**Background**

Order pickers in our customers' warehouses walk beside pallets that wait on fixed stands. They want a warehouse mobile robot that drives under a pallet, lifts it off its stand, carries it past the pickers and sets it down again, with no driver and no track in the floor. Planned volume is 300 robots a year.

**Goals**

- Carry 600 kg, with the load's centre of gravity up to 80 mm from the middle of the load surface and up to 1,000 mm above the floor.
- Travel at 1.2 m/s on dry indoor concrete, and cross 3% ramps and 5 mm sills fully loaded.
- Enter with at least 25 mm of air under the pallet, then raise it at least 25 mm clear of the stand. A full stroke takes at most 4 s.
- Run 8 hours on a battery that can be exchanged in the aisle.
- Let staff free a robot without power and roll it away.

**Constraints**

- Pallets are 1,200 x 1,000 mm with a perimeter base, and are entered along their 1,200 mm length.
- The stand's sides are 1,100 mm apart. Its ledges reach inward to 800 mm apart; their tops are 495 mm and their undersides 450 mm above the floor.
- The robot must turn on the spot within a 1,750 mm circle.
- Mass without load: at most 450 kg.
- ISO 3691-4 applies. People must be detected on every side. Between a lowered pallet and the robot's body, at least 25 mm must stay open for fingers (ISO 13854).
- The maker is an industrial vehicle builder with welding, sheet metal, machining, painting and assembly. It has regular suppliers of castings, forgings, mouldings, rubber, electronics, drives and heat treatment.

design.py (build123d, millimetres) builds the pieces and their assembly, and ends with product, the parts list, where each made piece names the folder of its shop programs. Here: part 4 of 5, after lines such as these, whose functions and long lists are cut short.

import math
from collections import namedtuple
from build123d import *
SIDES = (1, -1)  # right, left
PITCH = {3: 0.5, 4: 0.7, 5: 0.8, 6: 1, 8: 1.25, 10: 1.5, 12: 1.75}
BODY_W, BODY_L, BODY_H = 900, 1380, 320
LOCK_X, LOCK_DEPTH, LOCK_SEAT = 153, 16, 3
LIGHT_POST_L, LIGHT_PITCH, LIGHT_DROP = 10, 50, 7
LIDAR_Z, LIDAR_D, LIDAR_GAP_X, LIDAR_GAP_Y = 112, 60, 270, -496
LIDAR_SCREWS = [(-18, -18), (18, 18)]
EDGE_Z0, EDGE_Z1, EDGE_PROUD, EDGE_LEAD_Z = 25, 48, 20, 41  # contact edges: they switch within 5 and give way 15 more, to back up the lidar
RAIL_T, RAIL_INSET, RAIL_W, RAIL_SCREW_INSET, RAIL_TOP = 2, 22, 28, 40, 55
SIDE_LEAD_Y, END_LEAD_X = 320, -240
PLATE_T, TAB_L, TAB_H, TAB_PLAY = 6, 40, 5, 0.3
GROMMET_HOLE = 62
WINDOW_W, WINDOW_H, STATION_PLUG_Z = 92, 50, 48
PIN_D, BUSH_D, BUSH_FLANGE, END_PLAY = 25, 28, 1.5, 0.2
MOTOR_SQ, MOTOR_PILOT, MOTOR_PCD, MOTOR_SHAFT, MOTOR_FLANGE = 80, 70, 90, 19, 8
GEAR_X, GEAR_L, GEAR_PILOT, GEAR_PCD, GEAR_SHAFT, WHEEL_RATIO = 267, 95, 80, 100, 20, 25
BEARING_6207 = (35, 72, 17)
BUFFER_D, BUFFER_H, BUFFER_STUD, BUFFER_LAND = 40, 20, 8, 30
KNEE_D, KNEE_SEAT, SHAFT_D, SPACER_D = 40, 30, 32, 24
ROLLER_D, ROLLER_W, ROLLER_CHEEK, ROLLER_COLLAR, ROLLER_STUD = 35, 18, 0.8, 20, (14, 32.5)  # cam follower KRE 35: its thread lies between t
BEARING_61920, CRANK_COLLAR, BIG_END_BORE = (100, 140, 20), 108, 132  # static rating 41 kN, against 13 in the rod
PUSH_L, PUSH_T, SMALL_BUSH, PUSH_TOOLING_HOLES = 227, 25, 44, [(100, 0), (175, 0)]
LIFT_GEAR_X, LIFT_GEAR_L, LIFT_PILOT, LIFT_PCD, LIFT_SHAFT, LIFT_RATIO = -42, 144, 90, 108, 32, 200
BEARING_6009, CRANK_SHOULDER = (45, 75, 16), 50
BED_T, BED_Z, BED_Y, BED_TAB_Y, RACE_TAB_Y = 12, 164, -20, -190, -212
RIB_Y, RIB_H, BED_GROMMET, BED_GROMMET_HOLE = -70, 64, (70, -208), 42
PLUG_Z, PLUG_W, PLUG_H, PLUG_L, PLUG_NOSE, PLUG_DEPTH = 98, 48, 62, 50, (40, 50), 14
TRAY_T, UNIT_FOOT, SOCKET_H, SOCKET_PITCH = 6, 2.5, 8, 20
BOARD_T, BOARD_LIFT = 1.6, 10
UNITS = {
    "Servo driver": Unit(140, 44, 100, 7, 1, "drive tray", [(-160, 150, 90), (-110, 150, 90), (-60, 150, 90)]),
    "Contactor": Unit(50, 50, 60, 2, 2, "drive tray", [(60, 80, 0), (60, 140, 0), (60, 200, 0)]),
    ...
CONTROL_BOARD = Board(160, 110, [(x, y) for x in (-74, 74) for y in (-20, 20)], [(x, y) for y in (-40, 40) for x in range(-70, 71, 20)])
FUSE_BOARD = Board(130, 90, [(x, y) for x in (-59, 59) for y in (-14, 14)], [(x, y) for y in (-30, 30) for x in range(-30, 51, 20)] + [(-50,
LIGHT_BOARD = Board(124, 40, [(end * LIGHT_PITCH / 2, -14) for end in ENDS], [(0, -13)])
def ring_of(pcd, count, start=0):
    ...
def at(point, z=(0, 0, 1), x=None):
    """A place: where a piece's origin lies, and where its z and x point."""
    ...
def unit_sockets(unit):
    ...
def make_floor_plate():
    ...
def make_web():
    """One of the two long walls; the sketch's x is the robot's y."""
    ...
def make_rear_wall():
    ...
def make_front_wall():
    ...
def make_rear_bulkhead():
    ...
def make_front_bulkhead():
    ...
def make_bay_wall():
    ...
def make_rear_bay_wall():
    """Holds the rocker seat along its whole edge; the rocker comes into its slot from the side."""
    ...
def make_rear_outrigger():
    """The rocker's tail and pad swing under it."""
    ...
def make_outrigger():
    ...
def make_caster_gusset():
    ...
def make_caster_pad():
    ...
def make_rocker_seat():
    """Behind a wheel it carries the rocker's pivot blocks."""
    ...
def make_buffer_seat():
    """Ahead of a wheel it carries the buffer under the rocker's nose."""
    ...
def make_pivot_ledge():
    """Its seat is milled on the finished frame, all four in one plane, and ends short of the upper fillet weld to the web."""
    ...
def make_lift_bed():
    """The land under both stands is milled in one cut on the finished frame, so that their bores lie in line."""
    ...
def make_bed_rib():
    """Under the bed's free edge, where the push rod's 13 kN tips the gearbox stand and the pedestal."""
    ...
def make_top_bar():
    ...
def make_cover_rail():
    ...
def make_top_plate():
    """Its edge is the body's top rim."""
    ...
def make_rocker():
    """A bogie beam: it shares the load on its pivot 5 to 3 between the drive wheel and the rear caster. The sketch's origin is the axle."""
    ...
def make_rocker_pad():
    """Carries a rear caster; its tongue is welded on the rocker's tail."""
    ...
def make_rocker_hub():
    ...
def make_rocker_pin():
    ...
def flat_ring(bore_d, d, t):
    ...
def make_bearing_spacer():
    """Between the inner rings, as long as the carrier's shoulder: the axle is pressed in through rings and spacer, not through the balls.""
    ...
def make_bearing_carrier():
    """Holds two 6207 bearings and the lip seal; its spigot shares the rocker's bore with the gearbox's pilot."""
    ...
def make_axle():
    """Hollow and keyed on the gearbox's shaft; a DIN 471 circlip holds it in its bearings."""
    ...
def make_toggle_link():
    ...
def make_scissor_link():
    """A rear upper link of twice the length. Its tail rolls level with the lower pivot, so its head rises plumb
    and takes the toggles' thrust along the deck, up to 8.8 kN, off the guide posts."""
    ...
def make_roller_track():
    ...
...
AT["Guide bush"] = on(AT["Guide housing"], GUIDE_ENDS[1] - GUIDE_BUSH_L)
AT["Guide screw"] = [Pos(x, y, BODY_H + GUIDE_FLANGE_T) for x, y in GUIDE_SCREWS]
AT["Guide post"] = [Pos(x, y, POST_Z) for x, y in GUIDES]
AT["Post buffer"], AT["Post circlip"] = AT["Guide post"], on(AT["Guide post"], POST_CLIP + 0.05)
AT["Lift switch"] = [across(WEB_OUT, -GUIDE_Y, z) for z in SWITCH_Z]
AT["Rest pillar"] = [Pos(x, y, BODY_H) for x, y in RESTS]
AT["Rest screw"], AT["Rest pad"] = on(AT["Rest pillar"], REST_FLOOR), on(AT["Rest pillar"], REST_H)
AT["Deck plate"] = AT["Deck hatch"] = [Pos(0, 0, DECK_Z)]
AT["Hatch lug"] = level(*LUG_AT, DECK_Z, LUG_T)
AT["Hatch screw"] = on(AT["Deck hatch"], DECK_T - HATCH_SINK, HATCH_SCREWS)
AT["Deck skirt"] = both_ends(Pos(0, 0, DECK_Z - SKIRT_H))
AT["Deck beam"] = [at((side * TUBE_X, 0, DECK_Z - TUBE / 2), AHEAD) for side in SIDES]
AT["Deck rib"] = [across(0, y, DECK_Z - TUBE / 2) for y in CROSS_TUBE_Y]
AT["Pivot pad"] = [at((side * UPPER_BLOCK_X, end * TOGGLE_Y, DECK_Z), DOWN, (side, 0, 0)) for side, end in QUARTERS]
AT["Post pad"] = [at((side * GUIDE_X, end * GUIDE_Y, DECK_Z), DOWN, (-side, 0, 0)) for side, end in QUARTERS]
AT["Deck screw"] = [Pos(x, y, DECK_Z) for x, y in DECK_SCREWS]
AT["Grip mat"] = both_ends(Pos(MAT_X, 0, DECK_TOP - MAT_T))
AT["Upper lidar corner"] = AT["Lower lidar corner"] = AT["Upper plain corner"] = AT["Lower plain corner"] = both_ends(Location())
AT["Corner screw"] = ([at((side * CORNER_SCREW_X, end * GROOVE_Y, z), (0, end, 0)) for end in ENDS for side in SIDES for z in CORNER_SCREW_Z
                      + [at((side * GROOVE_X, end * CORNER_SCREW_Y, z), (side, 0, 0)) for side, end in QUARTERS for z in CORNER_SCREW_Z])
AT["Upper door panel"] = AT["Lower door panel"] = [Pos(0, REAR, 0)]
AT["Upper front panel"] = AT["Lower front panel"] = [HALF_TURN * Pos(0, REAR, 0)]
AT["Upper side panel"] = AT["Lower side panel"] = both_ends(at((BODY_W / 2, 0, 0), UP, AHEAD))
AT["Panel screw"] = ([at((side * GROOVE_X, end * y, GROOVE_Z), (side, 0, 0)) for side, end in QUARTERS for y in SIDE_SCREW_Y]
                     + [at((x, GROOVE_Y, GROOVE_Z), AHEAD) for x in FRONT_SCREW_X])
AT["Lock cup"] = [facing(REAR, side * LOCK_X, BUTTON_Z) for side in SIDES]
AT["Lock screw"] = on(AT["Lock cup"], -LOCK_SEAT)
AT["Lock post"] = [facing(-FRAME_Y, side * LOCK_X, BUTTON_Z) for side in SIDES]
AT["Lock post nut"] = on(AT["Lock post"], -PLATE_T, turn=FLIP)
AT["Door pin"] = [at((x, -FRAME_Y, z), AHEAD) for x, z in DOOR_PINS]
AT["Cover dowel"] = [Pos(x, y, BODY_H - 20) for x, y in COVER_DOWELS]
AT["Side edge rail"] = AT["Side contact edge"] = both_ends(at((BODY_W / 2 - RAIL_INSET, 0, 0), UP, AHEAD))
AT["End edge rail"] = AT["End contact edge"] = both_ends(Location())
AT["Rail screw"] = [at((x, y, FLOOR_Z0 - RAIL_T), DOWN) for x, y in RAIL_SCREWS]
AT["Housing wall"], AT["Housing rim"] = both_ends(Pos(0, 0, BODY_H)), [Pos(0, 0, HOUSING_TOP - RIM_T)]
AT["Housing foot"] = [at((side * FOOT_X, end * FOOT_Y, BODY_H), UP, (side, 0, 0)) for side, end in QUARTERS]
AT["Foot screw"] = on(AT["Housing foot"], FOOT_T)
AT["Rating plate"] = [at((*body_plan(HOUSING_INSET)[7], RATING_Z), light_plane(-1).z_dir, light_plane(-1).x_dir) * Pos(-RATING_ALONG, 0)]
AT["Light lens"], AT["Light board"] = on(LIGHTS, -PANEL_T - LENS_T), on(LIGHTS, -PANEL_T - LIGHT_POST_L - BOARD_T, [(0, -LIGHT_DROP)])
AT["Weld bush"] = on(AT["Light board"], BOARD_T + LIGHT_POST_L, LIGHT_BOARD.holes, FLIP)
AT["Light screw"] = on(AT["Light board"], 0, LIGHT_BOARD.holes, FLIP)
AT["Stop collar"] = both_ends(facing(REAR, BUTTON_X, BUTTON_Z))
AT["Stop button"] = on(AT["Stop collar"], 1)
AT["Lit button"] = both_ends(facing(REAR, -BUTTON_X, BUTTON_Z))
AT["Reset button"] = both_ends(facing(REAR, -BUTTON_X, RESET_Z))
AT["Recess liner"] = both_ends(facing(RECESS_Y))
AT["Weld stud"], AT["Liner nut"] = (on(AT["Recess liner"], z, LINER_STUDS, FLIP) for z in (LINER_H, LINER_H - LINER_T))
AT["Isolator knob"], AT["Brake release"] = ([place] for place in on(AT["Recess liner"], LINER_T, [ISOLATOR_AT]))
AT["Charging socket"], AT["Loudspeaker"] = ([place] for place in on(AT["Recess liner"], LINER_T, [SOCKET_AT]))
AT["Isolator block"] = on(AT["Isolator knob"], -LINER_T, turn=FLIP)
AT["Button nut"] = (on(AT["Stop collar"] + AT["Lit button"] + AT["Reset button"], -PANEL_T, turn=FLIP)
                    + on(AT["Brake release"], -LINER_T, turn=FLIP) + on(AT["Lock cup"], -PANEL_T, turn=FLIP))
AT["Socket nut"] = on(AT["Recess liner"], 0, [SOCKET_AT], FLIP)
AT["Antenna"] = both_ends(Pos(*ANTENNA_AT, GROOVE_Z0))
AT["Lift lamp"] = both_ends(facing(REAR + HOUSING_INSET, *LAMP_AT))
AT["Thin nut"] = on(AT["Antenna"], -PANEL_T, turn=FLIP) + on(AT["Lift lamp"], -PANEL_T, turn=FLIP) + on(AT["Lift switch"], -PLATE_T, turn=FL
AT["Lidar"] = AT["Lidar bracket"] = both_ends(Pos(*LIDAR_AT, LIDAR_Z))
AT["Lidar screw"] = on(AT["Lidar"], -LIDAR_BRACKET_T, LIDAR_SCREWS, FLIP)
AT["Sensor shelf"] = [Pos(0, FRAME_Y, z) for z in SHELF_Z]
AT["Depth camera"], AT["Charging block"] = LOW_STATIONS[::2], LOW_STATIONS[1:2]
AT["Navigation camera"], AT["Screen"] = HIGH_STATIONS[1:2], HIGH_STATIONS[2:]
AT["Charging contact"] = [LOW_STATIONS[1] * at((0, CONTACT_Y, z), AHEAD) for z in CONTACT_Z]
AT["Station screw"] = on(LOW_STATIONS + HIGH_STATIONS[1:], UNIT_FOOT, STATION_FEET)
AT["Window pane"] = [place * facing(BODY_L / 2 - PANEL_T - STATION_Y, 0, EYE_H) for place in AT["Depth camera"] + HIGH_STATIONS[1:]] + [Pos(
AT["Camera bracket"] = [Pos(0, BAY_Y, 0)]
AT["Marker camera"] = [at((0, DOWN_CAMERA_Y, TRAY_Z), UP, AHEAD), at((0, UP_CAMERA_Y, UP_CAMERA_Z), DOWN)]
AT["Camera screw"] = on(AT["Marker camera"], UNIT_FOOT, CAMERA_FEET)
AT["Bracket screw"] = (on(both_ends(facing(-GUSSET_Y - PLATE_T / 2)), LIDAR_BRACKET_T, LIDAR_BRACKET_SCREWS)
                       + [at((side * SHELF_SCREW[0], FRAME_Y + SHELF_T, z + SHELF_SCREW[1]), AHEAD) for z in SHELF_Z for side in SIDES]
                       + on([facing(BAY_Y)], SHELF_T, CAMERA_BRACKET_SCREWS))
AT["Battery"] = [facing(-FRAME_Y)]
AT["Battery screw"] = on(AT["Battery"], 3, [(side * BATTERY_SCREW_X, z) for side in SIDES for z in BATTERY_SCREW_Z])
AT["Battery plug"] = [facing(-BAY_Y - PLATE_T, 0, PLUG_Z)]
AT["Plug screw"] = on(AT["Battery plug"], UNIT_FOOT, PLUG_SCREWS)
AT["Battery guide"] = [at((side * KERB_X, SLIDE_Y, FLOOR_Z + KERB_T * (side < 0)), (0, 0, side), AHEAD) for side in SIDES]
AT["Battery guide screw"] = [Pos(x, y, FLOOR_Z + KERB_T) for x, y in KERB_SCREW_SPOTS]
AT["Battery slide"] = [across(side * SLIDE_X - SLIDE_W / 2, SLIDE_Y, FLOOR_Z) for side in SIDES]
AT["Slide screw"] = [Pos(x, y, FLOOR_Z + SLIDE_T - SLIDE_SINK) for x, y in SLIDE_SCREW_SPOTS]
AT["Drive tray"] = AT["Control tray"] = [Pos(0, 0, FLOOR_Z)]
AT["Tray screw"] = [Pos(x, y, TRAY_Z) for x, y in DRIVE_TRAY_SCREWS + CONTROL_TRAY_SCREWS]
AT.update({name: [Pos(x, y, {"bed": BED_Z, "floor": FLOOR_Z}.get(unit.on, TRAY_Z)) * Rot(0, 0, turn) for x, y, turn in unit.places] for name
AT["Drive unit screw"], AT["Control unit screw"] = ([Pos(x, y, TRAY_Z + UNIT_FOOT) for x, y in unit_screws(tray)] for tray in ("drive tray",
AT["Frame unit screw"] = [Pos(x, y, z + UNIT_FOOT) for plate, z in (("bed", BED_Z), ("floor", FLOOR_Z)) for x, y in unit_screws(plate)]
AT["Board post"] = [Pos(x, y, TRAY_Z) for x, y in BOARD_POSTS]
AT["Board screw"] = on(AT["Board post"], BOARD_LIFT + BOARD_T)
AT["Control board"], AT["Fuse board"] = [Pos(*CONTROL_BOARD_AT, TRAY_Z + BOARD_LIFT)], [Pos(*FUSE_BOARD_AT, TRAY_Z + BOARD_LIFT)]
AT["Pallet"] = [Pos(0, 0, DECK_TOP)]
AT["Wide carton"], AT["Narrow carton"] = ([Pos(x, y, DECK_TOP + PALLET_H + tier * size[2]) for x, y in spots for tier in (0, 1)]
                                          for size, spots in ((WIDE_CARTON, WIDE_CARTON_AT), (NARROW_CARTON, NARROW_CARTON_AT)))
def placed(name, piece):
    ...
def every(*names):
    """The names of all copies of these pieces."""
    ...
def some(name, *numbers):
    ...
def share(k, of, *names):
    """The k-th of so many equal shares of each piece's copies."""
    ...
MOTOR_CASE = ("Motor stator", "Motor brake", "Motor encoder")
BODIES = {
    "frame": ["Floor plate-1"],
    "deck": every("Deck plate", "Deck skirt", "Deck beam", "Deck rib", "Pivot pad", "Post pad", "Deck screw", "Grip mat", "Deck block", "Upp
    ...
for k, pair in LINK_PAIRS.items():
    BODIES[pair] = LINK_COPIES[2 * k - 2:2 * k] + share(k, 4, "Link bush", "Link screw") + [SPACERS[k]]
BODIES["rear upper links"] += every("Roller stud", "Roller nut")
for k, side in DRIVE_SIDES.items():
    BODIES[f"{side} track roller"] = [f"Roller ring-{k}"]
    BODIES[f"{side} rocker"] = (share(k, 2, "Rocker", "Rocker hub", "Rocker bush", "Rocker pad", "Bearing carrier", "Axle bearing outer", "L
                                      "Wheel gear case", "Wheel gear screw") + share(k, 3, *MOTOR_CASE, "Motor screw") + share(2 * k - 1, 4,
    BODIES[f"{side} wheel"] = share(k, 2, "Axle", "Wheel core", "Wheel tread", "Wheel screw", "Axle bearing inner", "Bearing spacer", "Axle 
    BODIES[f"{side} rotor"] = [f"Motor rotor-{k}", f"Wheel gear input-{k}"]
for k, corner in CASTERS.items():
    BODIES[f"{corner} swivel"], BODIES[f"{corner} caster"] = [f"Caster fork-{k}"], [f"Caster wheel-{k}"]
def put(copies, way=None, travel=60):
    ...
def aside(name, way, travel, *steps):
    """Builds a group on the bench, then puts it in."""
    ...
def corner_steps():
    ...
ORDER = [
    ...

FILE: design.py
    *[step for k, side in enumerate(SIDES, 1) for step in ({"put": share(k, 2, "Roller stud", "Roller ring"), "path": [[-55 * side, 0, 0], [0, 0, 250]]},
                                                           {"put": [f"Roller nut-{k}"], "path": [[20 * side, 0, 0], [0, 0, 250]]})],
    put(share(3, 3, *MOTOR_CASE, "Motor rotor"), LEFT, 300), put(share(3, 3, "Motor screw"), LEFT, 300),
    put("Top plate-1", UP, 220), put(every("Top screw"), UP, 200), put(every("Cover dowel"), UP, 200),
    put(every("Rest pillar"), UP, 200), put(every("Rest screw"), UP, 200), put(every("Rest pad"), UP, 120),
    *[step for k in range(1, 5) for step in aside(f"guide {k}", UP, 220, put(f"Guide housing-{k}"), put(f"Guide bush-{k}", UP),
                                                  *aside(f"post {k}", DOWN, 200, put(f"Guide post-{k}"), put(f"Post buffer-{k}", UP, 230)), put(f"Post circlip-{k}", UP))],
    put(every("Guide screw"), UP, 200),
    *[step for kind, k, out in (("Side", 1, RIGHT), ("Side", 2, LEFT), ("End", 1, BEHIND), ("End", 2, AHEAD)) for step in
      aside(f"{kind.lower()} edge {k}", out, 200, put(f"{kind} edge rail-{k}"), put(f"{kind} contact edge-{k}", out, 160))],
    put(every("Rail screw"), DOWN),
    *corner_steps(),
    *[put(copies, out, 110) for k, out in ((1, RIGHT), (2, LEFT)) for copies in (f"Lower side panel-{k}", f"Upper side panel-{k}", every("Panel screw")[4 * k - 4:4 * k])],
    *aside("lower front", AHEAD, 130, put("Lower front panel-1"), put(share(1, 2, "Window pane"), BEHIND, 100)),
    *aside("upper front", AHEAD, 130, put("Upper front panel-1"), put(share(2, 2, "Window pane"), BEHIND, 100)),
    put(every("Panel screw")[8:], AHEAD, 130),
    *aside("lift housing", UP, 220, put("Housing wall-1"), put("Housing wall-2", AHEAD), put(every("Housing foot"), DOWN), put("Housing rim-1", UP),
           put("Lift lamp-1", BEHIND), put("Thin nut-3", AHEAD), put("Lift lamp-2", AHEAD), put("Thin nut-4", BEHIND), put("Rating plate-1", LEFT)),
    put(every("Foot screw"), UP, 200),
    *aside("load deck", UP, 120, put("Deck plate-1"), put(every("Pivot pad", "Post pad", "Hatch lug"), DOWN), put(every("Deck beam"), DOWN), put(every("Deck rib"), DOWN),
           put("Deck skirt-1", DOWN, 100), put("Deck skirt-2", DOWN, 100), put(every("Grip mat"), UP)),
    put(every("Deck screw"), UP),  # blocks and posts are held through the open hatch
    *aside("hatch", UP, 60, put("Deck hatch-1"), put("Window pane-5", DOWN)), put(every("Hatch screw"), UP),
    put("Battery-1", BEHIND, 500), put(every("Battery screw"), BEHIND, 130),

    *aside("battery door", BEHIND, 130, put("Lower door panel-1"), put("Upper door panel-1", BEHIND, 100), put(every("Door pin"), AHEAD),
           put(every("Lock cup"), BEHIND), put(some("Button nut", 8, 9), AHEAD, 100)),
    put(every("Lock screw"), BEHIND),
    put("Pallet-1", UP), put(every("Wide carton", "Narrow carton")[::2], UP), put(every("Wide carton", "Narrow carton")[1::2], UP),
]


# ---------------------------------------------------------------- harness

SOCKETS = {  # on each piece, with z the way that the cable leaves
    **{name: [Pos(x, y, unit.height + SOCKET_H) for x, y in unit_sockets(unit)] for name, unit in UNITS.items()},
    **{name: [at((MOTOR_PLUG_X, 0, z), RIGHT)] for name, z in MOTOR_PLUG_Z.items()},
    "Motor encoder": [at((MOTOR_PLUG_X, y, MOTOR_PLUG_Z["Motor encoder"]), RIGHT) for y in (0, SAFE_PLUG_Y)],
    **{name: [at((0, 0, -BARREL_L), DOWN)] for name in ("Stop button", "Lit button", "Reset button", "Loudspeaker")},
    **{name: [at((0, y, -BARREL_L), DOWN) for y in (0, second)] for name, second in (("Brake release", 7), ("Charging socket", 9))},
    **{name: [at((0, -12, STATION_PLUG_Z), BEHIND)] for name in ("Depth camera", "Navigation camera", "Screen")},
    "Charging block": [at((side * 10, -12, STATION_PLUG_Z), BEHIND) for side in SIDES],
    "Control board": [Pos(x, y, BOARD_T) for x, y in CONTROL_BOARD.plugs],
    "Fuse board": [Pos(x, y, BOARD_T) for x, y in FUSE_BOARD.plugs],
    "Light board": [at((x, y, 0), DOWN) for x, y in LIGHT_BOARD.plugs],
    "Battery plug": [at((PLUG_W / 2, y, z), RIGHT) for y, z in ((2, -30), (-18, -43), (22, -40))],
    "Isolator block": [Pos(-8, y, 40) for y in (0, -20)],
    "Lidar": [at((-LIDAR_D / 2 - 6, y, 38), LEFT) for y in (-14, 6)],
    "Marker camera": [Pos(0, 0, 36)],
    "Antenna": [at((0, 0, -16), DOWN)],
    "Lift lamp": [at((0, 0, -20), DOWN)],
    "Lift switch": [at((0, 0, -14), DOWN)],
    "Side contact edge": [at((SIDE_LEAD_Y, 12, EDGE_LEAD_Z), AHEAD)],
    "End contact edge": [at((END_LEAD_X, RAIL_INSET + 12 - BODY_L / 2, EDGE_LEAD_Z), AHEAD)],
}
WIRES = {  # diameter and colour
    "plus": (8, "red"),  # one core, 16 mm2
    "minus": (8, "black"),
    "supply": (8, "black"),  # 2 x 4 mm2
    "motor": (8, "orange"),  # 3 x 2.5 mm2, screened
    "feed": (5, "black"),  # 2 x 1 mm2, for JST VH
    "data": (5, "green"),  # encoder, Ethernet, USB, CAN
    "scanner": (5, "yellow"),  # 8 x 0.25 mm2: 24 V, two stop channels and two field-select pairs
    "safety": (4, "yellow"),  # two channels, 4 x 0.25 mm2
    "signal": (4, "grey"),  # to 4 x 0.2 mm2, for JST PH and XH
    "coax": (3, "black"),
}
HARNESS = [  # wire, from a copy and its socket, to a copy and its socket, and the corners on the way
    ("plus", "Battery plug-1", 1, "Main fuse-1", 3, (70, -216, 100), (70, -216, 240), (70, -110, 240), (140, -110, 240)),
    ("plus", "Main fuse-1", 2, "Isolator block-1", 2, (140, -130, 241), (140, 120, 241), (247, 120, 241), (247, -230, 241), (247, -230, 190), (247, -590, 190),
     (247, -590, 122)),
    ("plus", "Isolator block-1", 1, "Bus block-1", 3, (247, -578, 102), (247, -578, 178), (247, -218, 178), (247, -218, 229), (247, 130, 229), (170, 130, 229)),
    ("minus", "Battery plug-1", 2, "Bus block-1", 8, (70, -203, 80), (70, -203, 230), (70, -100, 230), (150, -100, 230), (150, 90, 230)),
    ("supply", "Charging socket-1", 1, "Charging module-1", 1, (294, -569, 92), (219, -569, 92), (219, -569, 190), (219, -342, 190), (336, -342, 190)),
    ("plus", "Charging module-1", 2, "Main fuse-1", 1, (336, -322, 208), (236, -322, 208), (236, -150, 208), (236, -150, 260), (140, -150, 260)),
    ("minus", "Charging module-1", 4, "Bus block-1", 2, (336, -282, 190), (221, -282, 190), (221, 55, 190), (221, 55, 242), (221, 110, 242), (170, 110, 242)),
    ("plus", "Bus block-1", 9, "Contactor-1", 2, (150, 110, 180), (150, 170, 180), (70, 170, 180), (70, 70, 180)),
    ("plus", "Contactor-1", 1, "Contactor-2", 1, (50, 70, 160), (-10, 70, 160), (-10, 130, 160), (50, 130, 160)),
    ("plus", "Contactor-2", 2, "Bus block-1", 10, (70, 130, 160), (150, 130, 160)),
    ("supply", "Bus block-1", 4, "Servo driver-1", 4, (170, 150, 220), (-160, 150, 220)),
    ("supply", "Bus block-1", 12, "Servo driver-2", 4, (150, 170, 200), (150, 90, 200), (-50, 90, 200), (-50, 150, 200), (-110, 150, 200)),
    ("supply", "Bus block-1", 11, "Servo driver-3", 4, (150, 150, 140), (90, 150, 140), (90, 150, 200), (-60, 150, 200)),
    ("plus", "Charging block-1", 1, "Contactor-3", 4, (10, 430, 110), (130, 430, 110), (130, 430, 180), (130, 210, 180), (70, 210, 180)),
    ("plus", "Contactor-3", 2, "Charging module-1", 3, (70, 190, 226), (70, 105, 226), (234, 105, 226), (234, 105, 174), (234, -302, 174), (336, -302, 174)),
    ("minus", "Charging block-1", 2, "Bus block-1", 14, (-10, 420, 110), (150, 420, 110), (150, 420, 180), (150, 210, 180)),
    ("motor", "Motor stator-1", 1, "Servo driver-3", 1, (90, 0, 180), (-60, 0, 180), (-60, 90, 180)),
    ("motor", "Motor stator-2", 1, "Servo driver-2", 1, (-90, 0, 210), (50, 0, 210), (50, 90, 210), (-110, 90, 210)),
    ("motor", "Motor stator-3", 1, "Servo driver-1", 2, (-268, 110, 236), (-160, 110, 236)),
    ("data", "Motor encoder-1", 1, "Servo driver-3", 2, (20, 0, 168), (20, 110, 168), (20, 110, 210), (-60, 110, 210)),
    ("data", "Motor encoder-2", 1, "Servo driver-2", 2, (-20, 0, 168), (-20, 110, 168), (30, 110, 168), (30, 110, 220), (-110, 110, 220)),
    ("data", "Motor encoder-3", 1, "Servo driver-1", 3, (-338, 90, 236), (-270, 90, 236), (-270, 130, 236), (-160, 130, 236)),
    ("feed", "Motor brake-1", 1, "Fuse board-1", 3, (50, 0, 168), (50, 120, 168), (140, 120, 168), (140, 440, 168), (90, 440, 168)),
    ("feed", "Motor brake-2", 1, "Fuse board-1", 2, (-50, 0, 168), (-50, 230, 168), (-50, 230, 120), (-10, 230, 120), (-10, 440, 120), (70, 440, 120)),
    ("feed", "Motor brake-3", 1, "Fuse board-1", 1, (-308, -50, 236), (-270, -50, 236), (-270, -50, 180), (-230, -50, 180), (-230, 320, 180), (-230, 320, 100),
     (-180, 320, 100), (-180, 440, 100), (50, 440, 100)),
    ("feed", "Precharge resistor-1", 1, "Contactor-2", 4, (120, 150, 130), (70, 150, 130)),
    ("feed", "Braking resistor-1", 1, "Servo driver-1", 1, (-300, 320, 90), (-180, 320, 90), (-180, 320, 180), (-120, 320, 180), (-120, 90, 180), (-160, 90, 180)),
    ("feed", "Bus block-1", 6, "Converter 24 V-1", 1, (170, 190, 160), (130, 190, 160), (130, 310, 160), (180, 310, 160), (180, 310, 120), (270, 310, 120)),
    ("feed", "Bus block-1", 5, "Converter 12 V-1", 1, (170, 170, 200), (130, 170, 200), (130, 260, 200), (180, 260, 200), (180, 260, 130), (180, 310, 130),
     (340, 310, 130)),
    ("feed", "Converter 24 V-1", 2, "Fuse board-1", 5, (270, 330, 110), (180, 330, 110), (180, 440, 110), (130, 440, 110)),
    ("feed", "Converter 12 V-1", 2, "Computer-1", 7, (340, 330, 130), (170, 330, 130), (170, 275, 130), (0, 275, 130), (0, 330, 130)),
    ("feed", "Fuse board-1", 4, "Safety controller-1", 5, (110, 440, 140), (170, 440, 140), (170, 370, 140), (130, 370, 140)),
    ("feed", "Fuse board-1", 6, "Control board-1", 16, (50, 500, 90), (50, 570, 90), (0, 570, 90), (0, 530, 90)),
    ("feed", "Fuse board-1", 9, "Ethernet switch-1", 4, (110, 500, 120), (150, 500, 120), (150, 560, 120), (100, 560, 120)),
    ("data", "Servo driver-2", 6, "Servo driver-1", 6, (-110, 190, 170), (-160, 190, 170)),
    ("data", "Servo driver-3", 5, "Servo driver-2", 5, (-60, 170, 170), (-110, 170, 170)),
    ("data", "Control board-1", 4, "Servo driver-3", 7, (-80, 450, 120), (-80, 360, 120), (-120, 360, 120), (-120, 360, 170), (-120, 210, 170), (-60, 210, 170)),
    ("data", "Battery plug-1", 3, "Control board-1", 5, (60, -206, 120), (60, -206, 190), (60, 160, 190), (-120, 160, 190), (-120, 370, 190), (-120, 370, 110),
     (-60, 370, 110), (-60, 450, 110)),
    ("data", "Control board-1", 3, "Computer-1", 10, (-100, 450, 130), (-40, 450, 130), (-40, 390, 130), (-80, 390, 130), (-80, 350, 130)),
    ("data", "Ethernet switch-1", 1, "Computer-1", 14, (40, 560, 130), (0, 560, 130), (0, 350, 130)),
    ("data", "Lidar-1", 1, "Ethernet switch-1", 3, (230, -631, 150), (230, -631, 110), (230, -560, 110), (230, -560, 180), (230, 300, 180), (230, 300, 120),
     (180, 300, 120), (180, 490, 120), (80, 490, 120), (80, 560, 120)),
    ("data", "Lidar-2", 1, "Ethernet switch-1", 2, (0, 631, 150), (0, 560, 150), (60, 560, 150)),
    ("data", "Depth camera-1", 1, "Computer-1", 8, (-130, 590, 110), (-180, 590, 110), (-180, 350, 110), (-180, 350, 150), (-120, 350, 150)),
    ("data", "Depth camera-2", 1, "Computer-1", 13, (130, 510, 110), (130, 510, 150), (-20, 510, 150), (-20, 350, 150)),
    ("data", "Navigation camera-1", 1, "Computer-1", 11, (0, 590, 280), (-60, 590, 280), (-60, 590, 140), (-60, 350, 140)),
    ("data", "Screen-1", 1, "Computer-1", 12, (130, 590, 280), (130, 590, 140), (-40, 590, 140), (-40, 350, 140)),
    ("data", "Marker camera-1", 1, "Computer-1", 4, (0, 90, 150), (-50, 90, 150), (-50, 180, 150), (-10, 180, 150), (-10, 330, 150), (-60, 330, 150)),
    ("data", "Marker camera-2", 1, "Computer-1", 5, (0, 195, 140), (0, 330, 140), (-40, 330, 140)),
    ("data", "Inertial unit-1", 1, "Computer-1", 6, (0, 190, 130), (40, 190, 130), (40, 230, 130), (-20, 230, 130), (-20, 330, 130)),
    ("scanner", "Lidar-1", 2, "Safety controller-1", 2, (230, -611, 150), (230, -570, 150), (230, -570, 188), (230, 140, 188), (230, 140, 222), (130, 140, 222),
     (130, 140, 170), (130, 310, 170)),
    ("scanner", "Lidar-2", 2, "Safety controller-1", 23, (-240, 611, 150), (-240, 645, 150), (-20, 645, 150), (-20, 370, 150), (70, 370, 150)),
    ("data", "Motor encoder-1", 2, "Safety controller-1", 1, (20, -11, 186), (20, 40, 186), (130, 40, 186), (130, 290, 186)),
    ("data", "Motor encoder-2", 2, "Safety controller-1", 7, (-20, 11, 192), (-20, 55, 192), (110, 55, 192), (110, 290, 192)),
    ("data", "Safety controller-1", 24, "Ethernet switch-1", 5, (70, 390, 165), (70, 560, 165), (120, 560, 165)),
    ("safety", "Charging socket-1", 2, "Safety controller-1", 6, (294, -582, 101), (226, -582, 101), (226, -582, 205), (226, 490, 205), (130, 490, 205), (130, 390, 205)),
    ("safety", "Brake release-1", 2, "Safety controller-1", 12, (-255, 585, 109), (-220, 585, 109), (-220, 625, 109), (110, 625, 109), (110, 625, 162), (110, 390, 162)),
    ("safety", "Stop button-1", 1, "Safety controller-1", 8, (292, -590, 266), (240, -590, 266), (240, -590, 180), (240, 120, 180), (240, 120, 210), (110, 120, 210),
     (110, 120, 170), (110, 310, 170)),
    ("safety", "Stop button-2", 1, "Safety controller-1", 17, (-292, 580, 266), (-210, 580, 266), (-210, 580, 180), (-210, 500, 180), (90, 500, 180), (90, 370, 180)),
    ("safety", "Reset button-1", 1, "Safety controller-1", 15, (-292, -610, 109), (-292, -610, 150), (-230, -610, 150), (-230, -580, 150), (-230, -580, 190),
     (-230, 140, 190), (-230, 140, 220), (-130, 140, 220), (-130, 140, 160), (-130, 300, 160), (90, 300, 160), (90, 330, 160)),
    ("safety", "Reset button-2", 1, "Safety controller-1", 4, (292, 620, 109), (140, 620, 109), (140, 450, 109), (140, 450, 150), (170, 450, 150), (170, 350, 150),
     (130, 350, 150)),
    ("safety", "Side contact edge-1", 1, "Safety controller-1", 3, (370, 320, 41), (370, 320, 110), (170, 320, 110), (170, 290, 110), (170, 290, 140), (170, 330, 140),
     (130, 330, 140)),
    ("safety", "Side contact edge-2", 1, "Safety controller-1", 22, (-220, -320, 41), (-220, -260, 41), (-220, -260, 180), (-220, 310, 180), (-220, 310, 130),
     (-180, 310, 130), (-180, 310, 160), (70, 310, 160), (70, 350, 160)),
    ("safety", "End contact edge-1", 1, "Safety controller-1", 16, (-240, -560, 41), (-240, -560, 190), (-240, 310, 190), (-240, 310, 120), (-170, 310, 120),
     (-170, 310, 160), (-170, 350, 160), (90, 350, 160)),
    ("safety", "End contact edge-2", 1, "Safety controller-1", 10, (240, 560, 41), (210, 560, 41), (210, 560, 180), (210, 480, 180), (110, 480, 180), (110, 350, 180)),
    ("safety", "Safety controller-1", 14, "Contactor-1", 3, (90, 310, 150), (10, 310, 150), (10, 90, 150), (50, 90, 150)),
    ("safety", "Safety controller-1", 20, "Contactor-2", 3, (70, 310, 140), (20, 310, 140), (20, 150, 140), (50, 150, 140)),
    ("safety", "Safety controller-1", 21, "Servo driver-3", 6, (70, 330, 140), (10, 330, 140), (10, 190, 140), (-20, 190, 140), (-20, 190, 180), (-60, 190, 180)),
    ("safety", "Safety controller-1", 13, "Servo driver-2", 7, (90, 290, 178), (-110, 290, 178), (-110, 210, 178)),
    ("safety", "Safety controller-1", 19, "Servo driver-1", 7, (70, 290, 198), (-130, 290, 198), (-130, 210, 198), (-160, 210, 198)),
    ("safety", "Safety controller-1", 9, "Contactor-3", 3, (110, 330, 184), (110, 210, 184), (50, 210, 184)),
    ("feed", "Safety controller-1", 11, "Fuse board-1", 8, (110, 370, 150), (144, 370, 150), (144, 500, 150), (90, 500, 150)),
    ("signal", "Brake release-1", 1, "Fuse board-1", 10, (-255, 590, 102), (-220, 590, 102), (-220, 620, 102), (130, 620, 102), (130, 500, 102)),
    ("signal", "Control board-1", 15, "Fuse board-1", 7, (-20, 530, 90), (-20, 500, 90), (70, 500, 90)),
    ("signal", "Control board-1", 8, "Safety controller-1", 18, (0, 450, 145), (90, 450, 145), (90, 390, 145)),
    ("signal", "Buffer battery-1", 1, "Fuse board-1", 11, (-360, 320, 145), (-265, 320, 145), (-265, 320, 113), (-170, 320, 113), (-170, 440, 113), (30, 440, 113)),
    ("signal", "Lift switch-1", 1, "Control board-1", 6, (160, -310, 290), (160, -310, 250), (160, 90, 250), (120, 90, 250), (120, 90, 200), (120, 450, 200),
     (80, 450, 200), (80, 450, 140), (-40, 450, 140)),
    ("signal", "Lift switch-2", 1, "Control board-1", 7, (160, -310, 236), (160, 90, 236), (160, 90, 160), (160, 180, 160), (120, 180, 160), (120, 410, 160),
     (120, 410, 110), (-20, 410, 110), (-20, 450, 110)),
    ("signal", "Lit button-1", 1, "Control board-1", 1, (-292, -590, 266), (-250, -590, 266), (-250, -590, 190), (-250, 120, 190), (-250, 120, 220), (-140, 120, 220),
     (-140, 120, 190), (-140, 450, 190)),
    ("signal", "Lit button-2", 1, "Control board-1", 2, (292, 580, 266), (210, 580, 266), (210, 580, 190), (210, 500, 190), (-120, 500, 190), (-120, 450, 190)),
    ("signal", "Light board-1", 1, "Control board-1", 11, (363, -593, 253), (260, -593, 253), (260, -550, 253), (260, -550, 200), (260, 50, 200), (220, 50, 200),
     (220, 500, 200), (-100, 500, 200), (-100, 530, 200)),
    ("signal", "Light board-2", 1, "Control board-1", 9, (-363, 593, 253), (-210, 593, 253), (-210, 593, 120), (-210, 630, 120), (-140, 630, 120), (-140, 530, 120)),
    ("signal", "Light board-3", 1, "Control board-1", 10, (-363, -593, 253), (-260, -593, 253), (-260, -593, 190), (-260, 100, 190), (-260, 100, 230), (-120, 100, 230),
     (-120, 100, 200), (-120, 530, 200)),
    ("signal", "Light board-4", 1, "Control board-1", 12, (363, 593, 253), (210, 593, 253), (210, 593, 130), (210, 630, 130), (-20, 630, 130), (-20, 530, 130),
     (-80, 530, 130)),
    ("signal", "Lift lamp-1", 1, "Control board-1", 14, (351, -620, 383), (351, -620, 260), (351, -580, 260), (240, -580, 260), (240, -580, 210), (240, 490, 210),
     (-10, 490, 210), (-10, 490, 130), (-40, 490, 130), (-40, 530, 130)),
    ("signal", "Lift lamp-2", 1, "Control board-1", 13, (-351, 620, 383), (-351, 620, 270), (-140, 620, 270), (-140, 590, 270), (-140, 590, 130), (-60, 590, 130),
     (-60, 530, 130)),
    ("signal", "Loudspeaker-1", 1, "Computer-1", 9, (-294, 600, 92), (-294, 600, 130), (-294, 630, 130), (-140, 630, 130), (-140, 470, 130), (-100, 470, 130),
     (-100, 350, 130)),
    ("coax", "Antenna-1", 1, "Computer-1", 1, (-342, -674, 130), (-342, -570, 130), (-220, -570, 130), (-220, -570, 190),
     (-220, 330, 190), (-220, 330, 130), (-120, 330, 130)),
    ("coax", "Antenna-2", 1, "Computer-1", 2, (342, 674, 140), (342, 630, 140), (-130, 630, 140), (-130, 470, 140), (-100, 470, 140), (-100, 330, 140)),
]


def cable(wire, start, start_socket, end, end_socket, *corners):
    """A cable from socket to socket, by straight runs and bends of just over three diameters."""
    d, colour = WIRES[wire]
    radius = 3 * d + 1
    ends = [(AT[name][int(k) - 1] * SOCKETS[name][socket - 1]).position for copy, socket in ((start, start_socket), (end, end_socket)) for name, _, k in [copy.rpartition("-")]]
    points = [ends[0], *map(Vector, corners), ends[1]]
    ways = [(b - a).normalized() for a, b in zip(points, points[1:])]
    moving = next((body for body, copies in BODIES.items() if start in copies), "frame")  # a rocker carries the first bend, and the run after it flexes
    through = [[moving, points[0], ways[0]]]
    for k, (corner, before, after) in enumerate(zip(points[1:], ways, ways[1:])):
        body = "frame" if k else moving
        through += [[body, corner - before * radius, before], [body, corner + after * radius, after]]
    return {"d": d, "finish": f"{colour} rubber", "through": [[body, list(p), list(way)] for body, p, way in through + [["frame", points[-1], ways[-1]]]]}


# ---------------------------------------------------------------- the product

S235, S355, DC01, C45, CRMO = "mild steel S235", "structural steel S355", "steel DC01", "steel C45", "alloy steel 42CrMo4"
AL5052, POM = "aluminium 5052-H32", "acetal (POM)"
GREY_PAINT, BLACK_PAINT, FRAME_PAINT, EDGE_RUBBER = "#4b4f4b paint", "#242523 paint", "#161616 paint", "#2b2d2a rubber"
ZINC, BLACKENED = "zinc steel", "blackened steel"
MOTOR = "brushless servo motor 48 V 750 W, 2.4 N m, 3000 rpm, with spring brake 2.5 N m and safety encoder"
WHEEL_GEARBOX, LIFT_GEARBOX = "planetary gearbox 90, 25:1, 110 N m", "planetary gearbox 120, 200:1, 300 N m"
DRIVE_WHEEL, CASTER = "drive wheel 200 x 50 with offset hub, polyurethane 93 A on cast iron", "kingpinless swivel castor 100 x 40, 400 kg"
FLANGED_BUSH, ISOLATOR = "PTFE-lined flanged bush 25 x 28 x 16.5", "battery isolator switch 100 A, 22 mm"
CHARGING_BLOCK, CAM_FOLLOWER = "docking contact block, two poles, 60 V 40 A", "needle bearing cam follower KRE 35 PP, with eccentric collar"


def made(material, finish, **more):
    return {"material": material, "finish": finish, **more}


def bought(what, finish, material, grams, **more):
    return {"bought": what, "finish": finish, "material": material, "grams": grams, **more}


def thread(male, d, z0, z1, points=((0, 0),), pitch=None):
    return [{"male": male, "d": d, "pitch": pitch or PITCH[d], "from": [x, y, z0], "to": [x, y, z1]} for x, y in points]


BARREL_22, BARREL_30 = thread(True, 22, 0, -BARREL_L, pitch=1), thread(True, 30, 0, -BARREL_L, pitch=1.5)
PIECES = {
    "Floor plate": made(S235, FRAME_PAINT),
    "Web": made(S235, FRAME_PAINT),
    "Rear wall": made(S235, FRAME_PAINT),
    "Front wall": made(S235, FRAME_PAINT),
    "Rear bulkhead": made(S235, FRAME_PAINT),
    "Front bulkhead": made(S235, FRAME_PAINT),
    "Bay wall": made(S235, FRAME_PAINT),
    "Rear bay wall": made(S235, FRAME_PAINT),
    "Outrigger": made(S235, FRAME_PAINT),
    "Rear outrigger": made(S235, FRAME_PAINT),
    "Caster gusset": made(S235, FRAME_PAINT),
    "Caster pad": made(S235, FRAME_PAINT),
    "Rocker seat": made(S235, FRAME_PAINT),
    "Buffer seat": made(S235, FRAME_PAINT),
    "Pivot ledge": made(S235, FRAME_PAINT),
    "Lift bed": made(S235, FRAME_PAINT),
    "Bed rib": made(S235, FRAME_PAINT),
    "Roller track": made("wear steel 450 HB", FRAME_PAINT),
    "Top bar": made(S235, FRAME_PAINT),
    "Cover rail": made(S235, FRAME_PAINT),
    "Top plate": made(S235, GREY_PAINT),
    "Top screw": {"bought": "ISO4762 M8x20"},
    "Cable duct": made(AL5052, "aluminium"),
    "Duct screw": {"bought": "ISO7380 M5x8"},
    "Grommet": bought("rubber grommet for a 62 hole in 6 plate", "black rubber", "rubber EPDM", 8),
    "Bed grommet": bought("rubber grommet for a 42 hole in 12 plate", "black rubber", "rubber EPDM", 8),
    "Caster plate": bought(CASTER, ZINC, "steel", 900),
    "Caster fork": bought(CASTER, ZINC, "steel", 1100),
    "Caster wheel": bought(CASTER, "#a3242b plastic", "polyurethane on cast iron", 1000),
    "Caster screw": {"bought": "ISO4762 M10x16"},
    "Rocker": made(S355, ZINC),
    "Rocker hub": made(S355, ZINC),
    "Rocker pad": made(S355, ZINC),
    "Rocker bush": bought(FLANGED_BUSH, "bronze", "bronze", 20),
    "Rocker pin": made(CRMO, BLACKENED),
    "Rocker buffer": bought("rubber buffer 40 x 20 on a steel base with M8 stud", "black rubber", "rubber NR", 55, threads=thread(True, 8, 0, -BUFFER_STUD)),
    "Bearing carrier": made(C45, BLACKENED),
    "Bearing spacer": made(C45, BLACKENED),
    "Axle": made(CRMO, BLACKENED),
    "Axle bearing inner": bought("ball bearing 6207-2RS C3, 35 x 72 x 17", "steel", "steel", 90),
    "Axle bearing outer": bought("ball bearing 6207-2RS C3, 35 x 72 x 17", "steel", "steel", 200),
    "Lip seal": bought("radial shaft seal DIN 3760 A 45 x 72 x 8", "black rubber", "rubber NBR", 28),
    "Axle circlip": bought("circlip DIN 471 35 x 1.5", BLACKENED, "spring steel", 4, flexible=True),
    "Carrier screw": {"bought": "ISO4762 M8x25"},
    "Wheel gear case": bought(WHEEL_GEARBOX, "aluminium", "steel", 2100,
                              threads=thread(False, 6, 0, -12, ring_of(GEAR_PCD, 4, 45)) + thread(False, 6, -GEAR_L, 15 - GEAR_L, ring_of(MOTOR_PCD, 4, 45))),
    "Wheel gear input": bought(WHEEL_GEARBOX, "steel", "steel", 220),
    "Wheel gear output": bought(WHEEL_GEARBOX, "steel", "steel", 1200),
    "Wheel gear screw": {"bought": "ISO4762 M6x35"},
    "Wheel core": bought(DRIVE_WHEEL, "#55585a paint", "cast iron", 3200),
    "Wheel tread": bought(DRIVE_WHEEL, "#8f2a24 plastic", "polyurethane", 520),
    "Wheel screw": {"bought": "ISO4762 M8x20"},
    "Motor stator": bought(MOTOR, "black paint", "aluminium", 1900),
    "Motor rotor": bought(MOTOR, "steel", "steel", 900),
    "Motor brake": bought(MOTOR, "#3a3c3e paint", "steel", 700),
    "Motor encoder": bought(MOTOR, "#8a1f1a plastic", "aluminium", 200),
    "Motor screw": {"bought": "ISO4762 M6x20"},
    "Lift gear case": bought(LIFT_GEARBOX, "aluminium", "steel", 5200,
                             threads=thread(False, 8, 0, -18, ring_of(LIFT_PCD, 4, 45)) + thread(False, 6, -LIFT_GEAR_L, 15 - LIFT_GEAR_L, ring_of(MOTOR_PCD, 4, 45))),
    "Lift gear input": bought(LIFT_GEARBOX, "steel", "steel", 220),
    "Lift gear output": bought(LIFT_GEARBOX, "steel", "steel", 3900, threads=thread(False, 12, LIFT_SHAFT_END, LIFT_SHAFT_END - 24)),
    "Lift gear screw": {"bought": "ISO4762 M8x35"},
    "Gearbox stand": made(C45, BLACKENED),
    "Pedestal": made(C45, BLACKENED),
    "Pedestal bearing inner": bought("ball bearing 6009-2RS C3, 45 x 75 x 16", "steel", "steel", 85),
    "Pedestal bearing outer": bought("ball bearing 6009-2RS C3, 45 x 75 x 16", "steel", "steel", 165),
    "Stand screw": {"bought": "ISO4762 M10x40"},
    "Stand dowel": {"bought": "ISO2338 8x20"},
    "Crank": made(CRMO, BLACKENED),
    "Crank washer": made(S235, ZINC),
    "Crank screw": {"bought": "ISO4762 M12x25"},
    "Push rod": made(S355, ZINC),
    "Big end bearing inner": bought("ball bearing 61920-2RS C3, 100 x 140 x 20", "steel", "steel", 320),
    "Big end bearing outer": bought("ball bearing 61920-2RS C3, 100 x 140 x 20", "steel", "steel", 510),
    "Small end bush": bought("PTFE-lined wrapped bush 40 x 44 x 25", "bronze", "bronze", 50),
    "Toggle link": made(S355, ZINC),
    "Scissor link": made(S355, ZINC),
    "Roller stud": bought(CAM_FOLLOWER, "steel", "steel", 105, threads=thread(True, 16, *ROLLER_STUD, pitch=1.5)),
    "Roller ring": bought(CAM_FOLLOWER, "steel", "steel", 80),

    "Roller nut": bought("serrated flange nut DIN 6923 M16 x 1.5", ZINC, "steel", 48, threads=thread(False, 16, 0, 16, pitch=1.5)),
    "Link bush": bought(FLANGED_BUSH, "bronze", "bronze", 20),
    "Link screw": {"bought": "ISO4762 M8x20"},
    "Lower spacer": made(C45, BLACKENED),
    "Upper spacer": made(C45, BLACKENED),
    "Lower shaft": made(CRMO, BLACKENED),
    "Upper shaft": made(CRMO, BLACKENED),
    "Knee shaft": made(CRMO, BLACKENED),
    "Knee sleeve": made("aluminium 6063-T6", "aluminium"),
    "Tie rod": made(S355, ZINC),
    "Thrust washer": bought("PTFE-lined thrust washer 26 x 44 x 1.5", "bronze", "bronze", 11),
    "Knee circlip": bought("circlip DIN 471 25 x 1.2", BLACKENED, "spring steel", 2, flexible=True),
    "Thrust ring": made(POM, "white plastic"),
    "Pivot block": made(C45, BLACKENED),
    "Deck block": made(C45, BLACKENED),
    "Set screw": {"bought": "ISO4026 M6x10"},
    "Block screw": {"bought": "ISO4762 M10x35"},
    "Guide housing": made("aluminium 6061-T6", "aluminium"),
    "Guide bush": bought("PTFE-lined wrapped bush 30 x 34 x 20", "bronze", "bronze", 30),
    "Guide screw": {"bought": "ISO4762 M6x20"},
    "Guide post": made(CRMO, BLACKENED),
    "Post buffer": made("rubber NBR", "black rubber"),
    "Post circlip": bought("circlip DIN 471 30 x 1.5", BLACKENED, "spring steel", 3, flexible=True),
    "Lift switch": bought("inductive proximity sensor M12, range 4 mm, 24 V", "nickel", "brass", 30, threads=thread(True, 12, 0, -14, pitch=1)),
    "Rest pillar": made("aluminium 6061-T6", "aluminium"),
    "Rest screw": {"bought": "ISO4762 M8x70"},
    "Rest pad": made("rubber NBR", "black rubber"),
    "Deck plate": made(S355, BLACK_PAINT),
    "Deck hatch": made("aluminium 6061-T6", BLACK_PAINT),
    "Hatch lug": made(S235, BLACK_PAINT),
    "Hatch screw": {"bought": "ISO10642 M5x16"},
    "Deck skirt": made(DC01, BLACK_PAINT),
    "Deck beam": made(S235, BLACK_PAINT),
    "Deck rib": made(S235, BLACK_PAINT),
    "Pivot pad": made(S235, BLACK_PAINT),
    "Post pad": made(S235, BLACK_PAINT),
    "Deck screw": {"bought": "ISO7380 M10x25"},
    "Grip mat": made("rubber NBR", "black rubber"),
    "Upper lidar corner": made(DC01, GREY_PAINT),
    "Lower lidar corner": made(DC01, GREY_PAINT),
    "Upper plain corner": made(DC01, GREY_PAINT),
    "Lower plain corner": made(DC01, GREY_PAINT),
    "Recess liner": made("PC-ABS V0", "black plastic"),
    "Corner screw": {"bought": "ISO7380 M5x10", "finish": BLACKENED},
    "Weld stud": bought("weld stud ISO 13918 PT M4 x 10", "copper", S235, 1, threads=thread(True, 4, 0, 10)),
    "Weld bush": bought("weld bush ISO 13918 IT M3, 6 x 10", "copper", S235, 2, threads=thread(False, 3, LIGHT_POST_L, LIGHT_POST_L - 6)),
    "Liner nut": {"bought": "ISO4032 M4"},
    "Upper door panel": made(DC01, GREY_PAINT),
    "Lower door panel": made(DC01, GREY_PAINT),
    "Upper front panel": made(DC01, GREY_PAINT),
    "Lower front panel": made(DC01, GREY_PAINT),
    "Upper side panel": made(DC01, GREY_PAINT),
    "Lower side panel": made(DC01, GREY_PAINT),
    "Panel screw": {"bought": "ISO7380 M5x10", "finish": BLACKENED},
    "Lock cup": bought("cup of a screw lock for doors, M22", "chrome", "zinc", 35, threads=thread(True, 22, 0, -LOCK_DEPTH, pitch=1)),
    "Lock screw": {"bought": "ISO7380 M8x25"},
    "Lock post": bought("hexagon spacer M8 x 65, male and female", ZINC, "steel", 70,
                        threads=thread(True, 8, 0, -16) + thread(False, 8, 65, 48)),
    "Lock post nut": {"bought": "ISO7040 M8"},
    "Door pin": bought("weld pin ISO 13918 UT 6 x 25", "copper", S235, 6),
    "Cover dowel": {"bought": "ISO2338 8x20"},
    "Side edge rail": made(AL5052, BLACK_PAINT),
    "End edge rail": made(AL5052, BLACK_PAINT),
    "Side contact edge": bought("soft safety contact edge 42 deep, switching within 5, self-adhesive, 1080 long, 8.2 kohm", EDGE_RUBBER, "rubber EPDM", 600),
    "End contact edge": bought("soft safety contact edge 42 deep, switching within 5, self-adhesive, with two corners, 8.2 kohm", EDGE_RUBBER, "rubber EPDM", 600),
    "Rail screw": {"bought": "ISO7380 M5x8"},
    "Housing wall": made(DC01, BLACK_PAINT),
    "Housing rim": made(DC01, BLACK_PAINT),
    "Rating plate": made(AL5052, "aluminium"),
    "Housing foot": made(DC01, BLACK_PAINT),
    "Foot screw": {"bought": "ISO4762 M6x10"},
    "Light lens": made("acrylic", "#2c302d plastic"),
    "Light board": made("FR4", "green plastic"),
    "Light screw": {"bought": "ISO4762 M3x6"},
    "Stop collar": bought("yellow collar for a stop button, 54", "#e8a23a plastic", "PC", 3),
    "Stop button": bought("emergency stop switch 22 mm, two break contacts, 24 V 3 A", "#e03a1e plastic", "PA6", 70, threads=BARREL_22),
    "Lit button": bought("push button switch 22 mm with white lamp, 24 V", "white plastic", "PA6", 35, threads=BARREL_22),
    "Reset button": bought("push button switch 22 mm, 24 V", "#6d706c plastic", "PA6", 35, threads=BARREL_22),
    "Isolator knob": bought(ISOLATOR, "light grey plastic", "PA6", 40, threads=BARREL_22),
    "Isolator block": bought(ISOLATOR, "black plastic", "PA6", 160, threads=thread(False, 22, 0, BARREL_L - 1, pitch=1)),
    "Brake release": bought("latching selector switch 22 mm, one make and two break contacts, 24 V 3 A", "light grey plastic", "PA6", 45, threads=BARREL_22),
    "Charging socket": bought("touch-proof charging socket M30, two poles and a plug-in contact, 60 V 30 A", "chrome", "zinc", 110, threads=BARREL_30),
    "Loudspeaker": bought("panel loudspeaker M30, 8 ohm 3 W", "dark grey plastic", "ABS", 70, threads=BARREL_30),
    "Button nut": bought("panel nut M22 x 1", "nickel", "brass", 9, threads=thread(False, 22, 0, 5, pitch=1)),
    "Socket nut": bought("panel nut M30 x 1.5", "nickel", "brass", 14, threads=thread(False, 30, 0, 5, pitch=1.5)),
    "Thin nut": bought("panel nut M12 x 1", "nickel", "brass", 4, threads=thread(False, 12, 0, 4, pitch=1)),
    "Antenna": bought("Wi-Fi antenna 2.4 and 5 GHz, M12 stud", "#d9dccb plastic", "ASA", 40, threads=thread(True, 12, 0, -16, pitch=1)),
    "Lift lamp": bought("green LED indicator lamp M12, 24 V 0.3 W", "#3fc4a0 plastic", "PC", 12, threads=thread(True, 12, 0, -20, pitch=1)),
    "Lidar": bought("safety lidar, 270 degrees, switched field sets to 3 m, Ethernet, 24 V 4 W", "black plastic", "aluminium", 300, threads=thread(False, 4, 0, 8, LIDAR_SCREWS)),
    "Lidar bracket": made(AL5052, BLACK_PAINT),
    "Lidar screw": {"bought": "ISO4762 M4x10"},
    "Sensor shelf": made(S235, ZINC),
    "Depth camera": bought("stereo depth camera on its foot, USB 5 V 3 W", "aluminium", "aluminium", 140),
    "Navigation camera": bought("wide-angle camera on its foot, USB 5 V 2 W", "black plastic", "aluminium", 130),
    "Screen": bought("3.5 inch display on its foot, USB 5 V 2 W", "black plastic", "ABS", 150),
    "Charging block": bought(CHARGING_BLOCK, "black plastic", "PA6", 200),
    "Charging contact": bought(CHARGING_BLOCK, "copper", "copper", 45),
    "Station screw": {"bought": "ISO4762 M4x8"},
    "Window pane": made("acrylic", "clear"),
    "Camera bracket": made(S235, ZINC),
    "Marker camera": bought("code reading camera with ring light, USB 5 V 2 W", "#2d5fa8 paint", "aluminium", 110),
    "Camera screw": {"bought": "ISO4762 M4x8"},
    "Bracket screw": {"bought": "ISO4762 M5x10"},
    "Battery": bought("LiFePO4 battery pack 48 V 60 Ah with BMS, protection, thermistors, shunt and CAN", "#1d3f6e paint", "steel", 35000),
    "Battery screw": {"bought": "ISO4762 M6x10"},
    "Battery plug": bought("floating blind-mate battery plug, 2 + 4 poles, 120 A", "red plastic", "PC", 180),
    "Plug screw": {"bought": "ISO7380 M5x8"},
    "Battery guide": made(POM, "white plastic"),
    "Battery guide screw": {"bought": "ISO4762 M5x40"},
    "Battery slide": made(POM, "white plastic"),
    "Slide screw": {"bought": "ISO10642 M5x25"},
    "Drive tray": made("aluminium 6061-T6", "aluminium"),
    "Control tray": made("aluminium 6061-T6", "aluminium"),
    "Tray screw": {"bought": "ISO4762 M6x12"},
    "Servo driver": bought("servo driver 48 V, 20 A, 60 A peak, with CAN and safe torque off", "black paint", "aluminium", 650),
    "Contactor": bought("DC contactor 100 A with mirror contact, coil 24 V 2 W", "light grey plastic", "PBT-GF30", 200),
    "Bus block": bought("terminal block with three covered rails and fused ways, 125 A", "#c8571b plastic", "PA6", 450),
    "Precharge resistor": bought("precharge resistor 47 ohm, aluminium clad", "brass", "aluminium", 40),
    "Inertial unit": bought("six-axis inertial sensor, USB 5 V 0.5 W", "#d8741c paint", "aluminium", 50),
    "Computer": bought("fanless navigation computer with Wi-Fi, 12 V 45 W", "aluminium", "aluminium", 1600),
    "Safety controller": bought("two-channel safety controller with speed monitor, Ethernet and tested 2 A outputs, 24 V 8 W", "yellow plastic", "PC", 650),
    "Ethernet switch": bought("four-port Ethernet switch, 24 V 3 W", "#2d5fa8 paint", "aluminium", 250),
    "Main fuse": bought("fuse 100 A 58 V in its covered holder", "black plastic", "PA6", 120),
    "Charging module": bought("ideal diode module, two inputs with 50 A and 40 A fuses, 60 V", "black paint", "aluminium", 260),
    "Buffer battery": bought("buffer battery 24 V 2 Ah, LiFePO4, with charger, protection, thermistor and fuse", "#1d3f6e plastic", "ABS", 520),
    "Converter 24 V": bought("DC converter 48 V to 24 V, 8 A", "aluminium", "aluminium", 480),
    "Converter 12 V": bought("DC converter 48 V to 12 V, 8 A", "aluminium", "aluminium", 320),
    "Braking resistor": bought("braking resistor 5 ohm, aluminium clad", "brass", "aluminium", 260),
    "Drive unit screw": {"bought": "ISO4762 M4x8"},
    "Control unit screw": {"bought": "ISO4762 M4x8"},
    "Frame unit screw": {"bought": "ISO4762 M4x8"},
    "Board post": bought("hexagon spacer M3 x 10, male and female", "brass", "brass", 2,
                         threads=thread(True, 3, 0, -5) + thread(False, 3, BOARD_LIFT, BOARD_LIFT - 6)),
    "Board screw": {"bought": "ISO4762 M3x6"},
    "Control board": made("FR4", "green plastic"),
    "Fuse board": made("FR4", "green plastic"),
    "Pallet": bought("wooden pallet 1200 x 1000", "pine", "pine", 22000, prop=True),
    "Wide carton": bought("carton of goods 240 x 260 x 200", "#8a6c45 paint", "card", 2000, prop=True),
    "Narrow carton": bought("carton of goods 170 x 240 x 210", "#8a6c45 paint", "card", 1500, prop=True),
}

if __name__ == "__main__":
    assembly = Compound(children=[
        *placed("Floor plate", make_floor_plate()),  # Floor plate
        *placed("Web", make_web()),  # Web
        *placed("Rear wall", make_rear_wall()),  # Rear wall
        *placed("Front wall", make_front_wall()),  # Front wall
        *placed("Rear bulkhead", make_rear_bulkhead()),  # Rear bulkhead
        *placed("Front bulkhead", make_front_bulkhead()),  # Front bulkhead
        *placed("Bay wall", make_bay_wall()),  # Bay wall
        *placed("Rear bay wall", make_rear_bay_wall()),  # Rear bay wall
        *placed("Outrigger", make_outrigger()),  # Outrigger
        *placed("Rear outrigger", make_rear_outrigger()),  # Rear outrigger
        *placed("Caster gusset", make_caster_gusset()),  # Caster gusset
        *placed("Caster pad", make_caster_pad()),  # Caster pad
        *placed("Rocker seat", make_rocker_seat()),  # Rocker seat
        *placed("Buffer seat", make_buffer_seat()),  # Buffer seat
        *placed("Pivot ledge", make_pivot_ledge()),  # Pivot ledge
        *placed("Lift bed", make_lift_bed()),  # Lift bed
        *placed("Bed rib", make_bed_rib()),  # Bed rib
        *placed("Roller track", make_roller_track()),  # Roller track
        *placed("Top bar", make_top_bar()),  # Top bar
        *placed("Cover rail", make_cover_rail()),  # Cover rail
        *placed("Top plate", make_top_plate()),  # Top plate
        *placed("Top screw", make_cap_screw(8, 20)),  # Top screw
        *placed("Cable duct", make_cable_duct()),  # Cable duct
        *placed("Duct screw", make_button_screw(5, 8)),  # Duct screw
        *placed("Grommet", make_grommet(GROMMET_HOLE, PLATE_T)),  # Grommet
        *placed("Bed grommet", make_grommet(BED_GROMMET_HOLE, BED_T)),  # Bed grommet
        *placed("Caster plate", make_caster_plate()),  # Caster plate
        *placed("Caster fork", make_caster_fork()),  # Caster fork
        *placed("Caster wheel", make_caster_wheel()),  # Caster wheel
        *placed("Caster screw", make_cap_screw(10, 16)),  # Caster screw
        *placed("Rocker", make_rocker()),  # Rocker
        *placed("Rocker hub", make_rocker_hub()),  # Rocker hub
        *placed("Rocker pad", make_rocker_pad()),  # Rocker pad
        *placed("Rocker bush", make_flanged_bush()),  # Rocker bush
        *placed("Rocker pin", make_rocker_pin()),  # Rocker pin
        *placed("Rocker buffer", make_rocker_buffer()),  # Rocker buffer
        *placed("Bearing carrier", make_bearing_carrier()),  # Bearing carrier
        *placed("Bearing spacer", make_bearing_spacer()),  # Bearing spacer
        *placed("Axle", make_axle()),  # Axle
        *placed("Axle bearing inner", make_inner_ring(*BEARING_6207)),  # Axle bearing inner
        *placed("Axle bearing outer", make_outer_ring(*BEARING_6207)),  # Axle bearing outer
        *placed("Lip seal", make_lip_seal()),  # Lip seal
        *placed("Axle circlip", make_circlip(33, 39.6, 1.5)),  # Axle circlip
        *placed("Carrier screw", make_cap_screw(8, 25)),  # Carrier screw
        *placed("Wheel gear case", make_wheel_gear_case()),  # Wheel gear case
        *placed("Wheel gear input", make_gear_input()),  # Wheel gear input
        *placed("Wheel gear output", make_wheel_gear_output()),  # Wheel gear output
        *placed("Wheel gear screw", make_cap_screw(6, 35)),  # Wheel gear screw
        *placed("Wheel core", make_wheel_core()),  # Wheel core
        *placed("Wheel tread", make_wheel_tread()),  # Wheel tread
        *placed("Wheel screw", make_cap_screw(8, 20)),  # Wheel screw
        *placed("Motor stator", make_motor_stator()),  # Motor stator
        *placed("Motor rotor", make_motor_rotor()),  # Motor rotor
        *placed("Motor brake", make_motor_brake()),  # Motor brake
        *placed("Motor encoder", make_motor_encoder()),  # Motor encoder
        *placed("Motor screw", make_cap_screw(6, 20)),  # Motor screw
        *placed("Lift gear case", make_lift_gear_case()),  # Lift gear case
        *placed("Lift gear input", make_gear_input()),  # Lift gear input
        *placed("Lift gear output", make_lift_gear_output()),  # Lift gear output
        *placed("Lift gear screw", make_cap_screw(8, 35)),  # Lift gear screw
        *placed("Gearbox stand", make_gearbox_stand()),  # Gearbox stand
        *placed("Pedestal", make_pedestal()),  # Pedestal
        *placed("Pedestal bearing inner", make_inner_ring(*BEARING_6009)),  # Pedestal bearing inner
        *placed("Pedestal bearing outer", make_outer_ring(*BEARING_6009)),  # Pedestal bearing outer
        *placed("Stand screw", make_cap_screw(10, 40)),  # Stand screw
        *placed("Stand dowel", make_dowel()),  # Stand dowel
        *placed("Crank", make_crank()),  # Crank
        *placed("Crank washer", make_crank_washer()),  # Crank washer
        *placed("Crank screw", make_cap_screw(12, 25)),  # Crank screw
        *placed("Push rod", make_push_rod()),  # Push rod
        *placed("Big end bearing inner", make_inner_ring(*BEARING_61920)),  # Big end bearing inner
        *placed("Big end bearing outer", make_outer_ring(*BEARING_61920)),  # Big end bearing outer
        *placed("Small end bush", make_bush(KNEE_D, SMALL_BUSH, PUSH_T)),  # Small end bush
        *placed("Toggle link", make_toggle_link()),  # Toggle link
        *placed("Scissor link", make_scissor_link()),  # Scissor link
        *placed("Roller stud", make_roller_stud()),  # Roller stud
        *placed("Roller ring", make_roller_ring()),  # Roller ring
        *placed("Roller nut", make_roller_nut()),  # Roller nut
        *placed("Link bush", make_flanged_bush()),  # Link bush
        *placed("Link screw", make_cap_screw(8, 20)),  # Link screw
        *placed("Lower spacer", make_lower_spacer()),  # Lower spacer
        *placed("Upper spacer", make_upper_spacer()),  # Upper spacer
        *placed("Lower shaft", make_lower_shaft()),  # Lower shaft
        *placed("Upper shaft", make_upper_shaft()),  # Upper shaft
        *placed("Knee shaft", make_knee_shaft()),  # Knee shaft
        *placed("Knee sleeve", make_knee_sleeve()),  # Knee sleeve
        *placed("Tie rod", make_tie_rod()),  # Tie rod
        *placed("Thrust washer", flat_ring(26, 44, BUSH_FLANGE)),  # Thrust washer
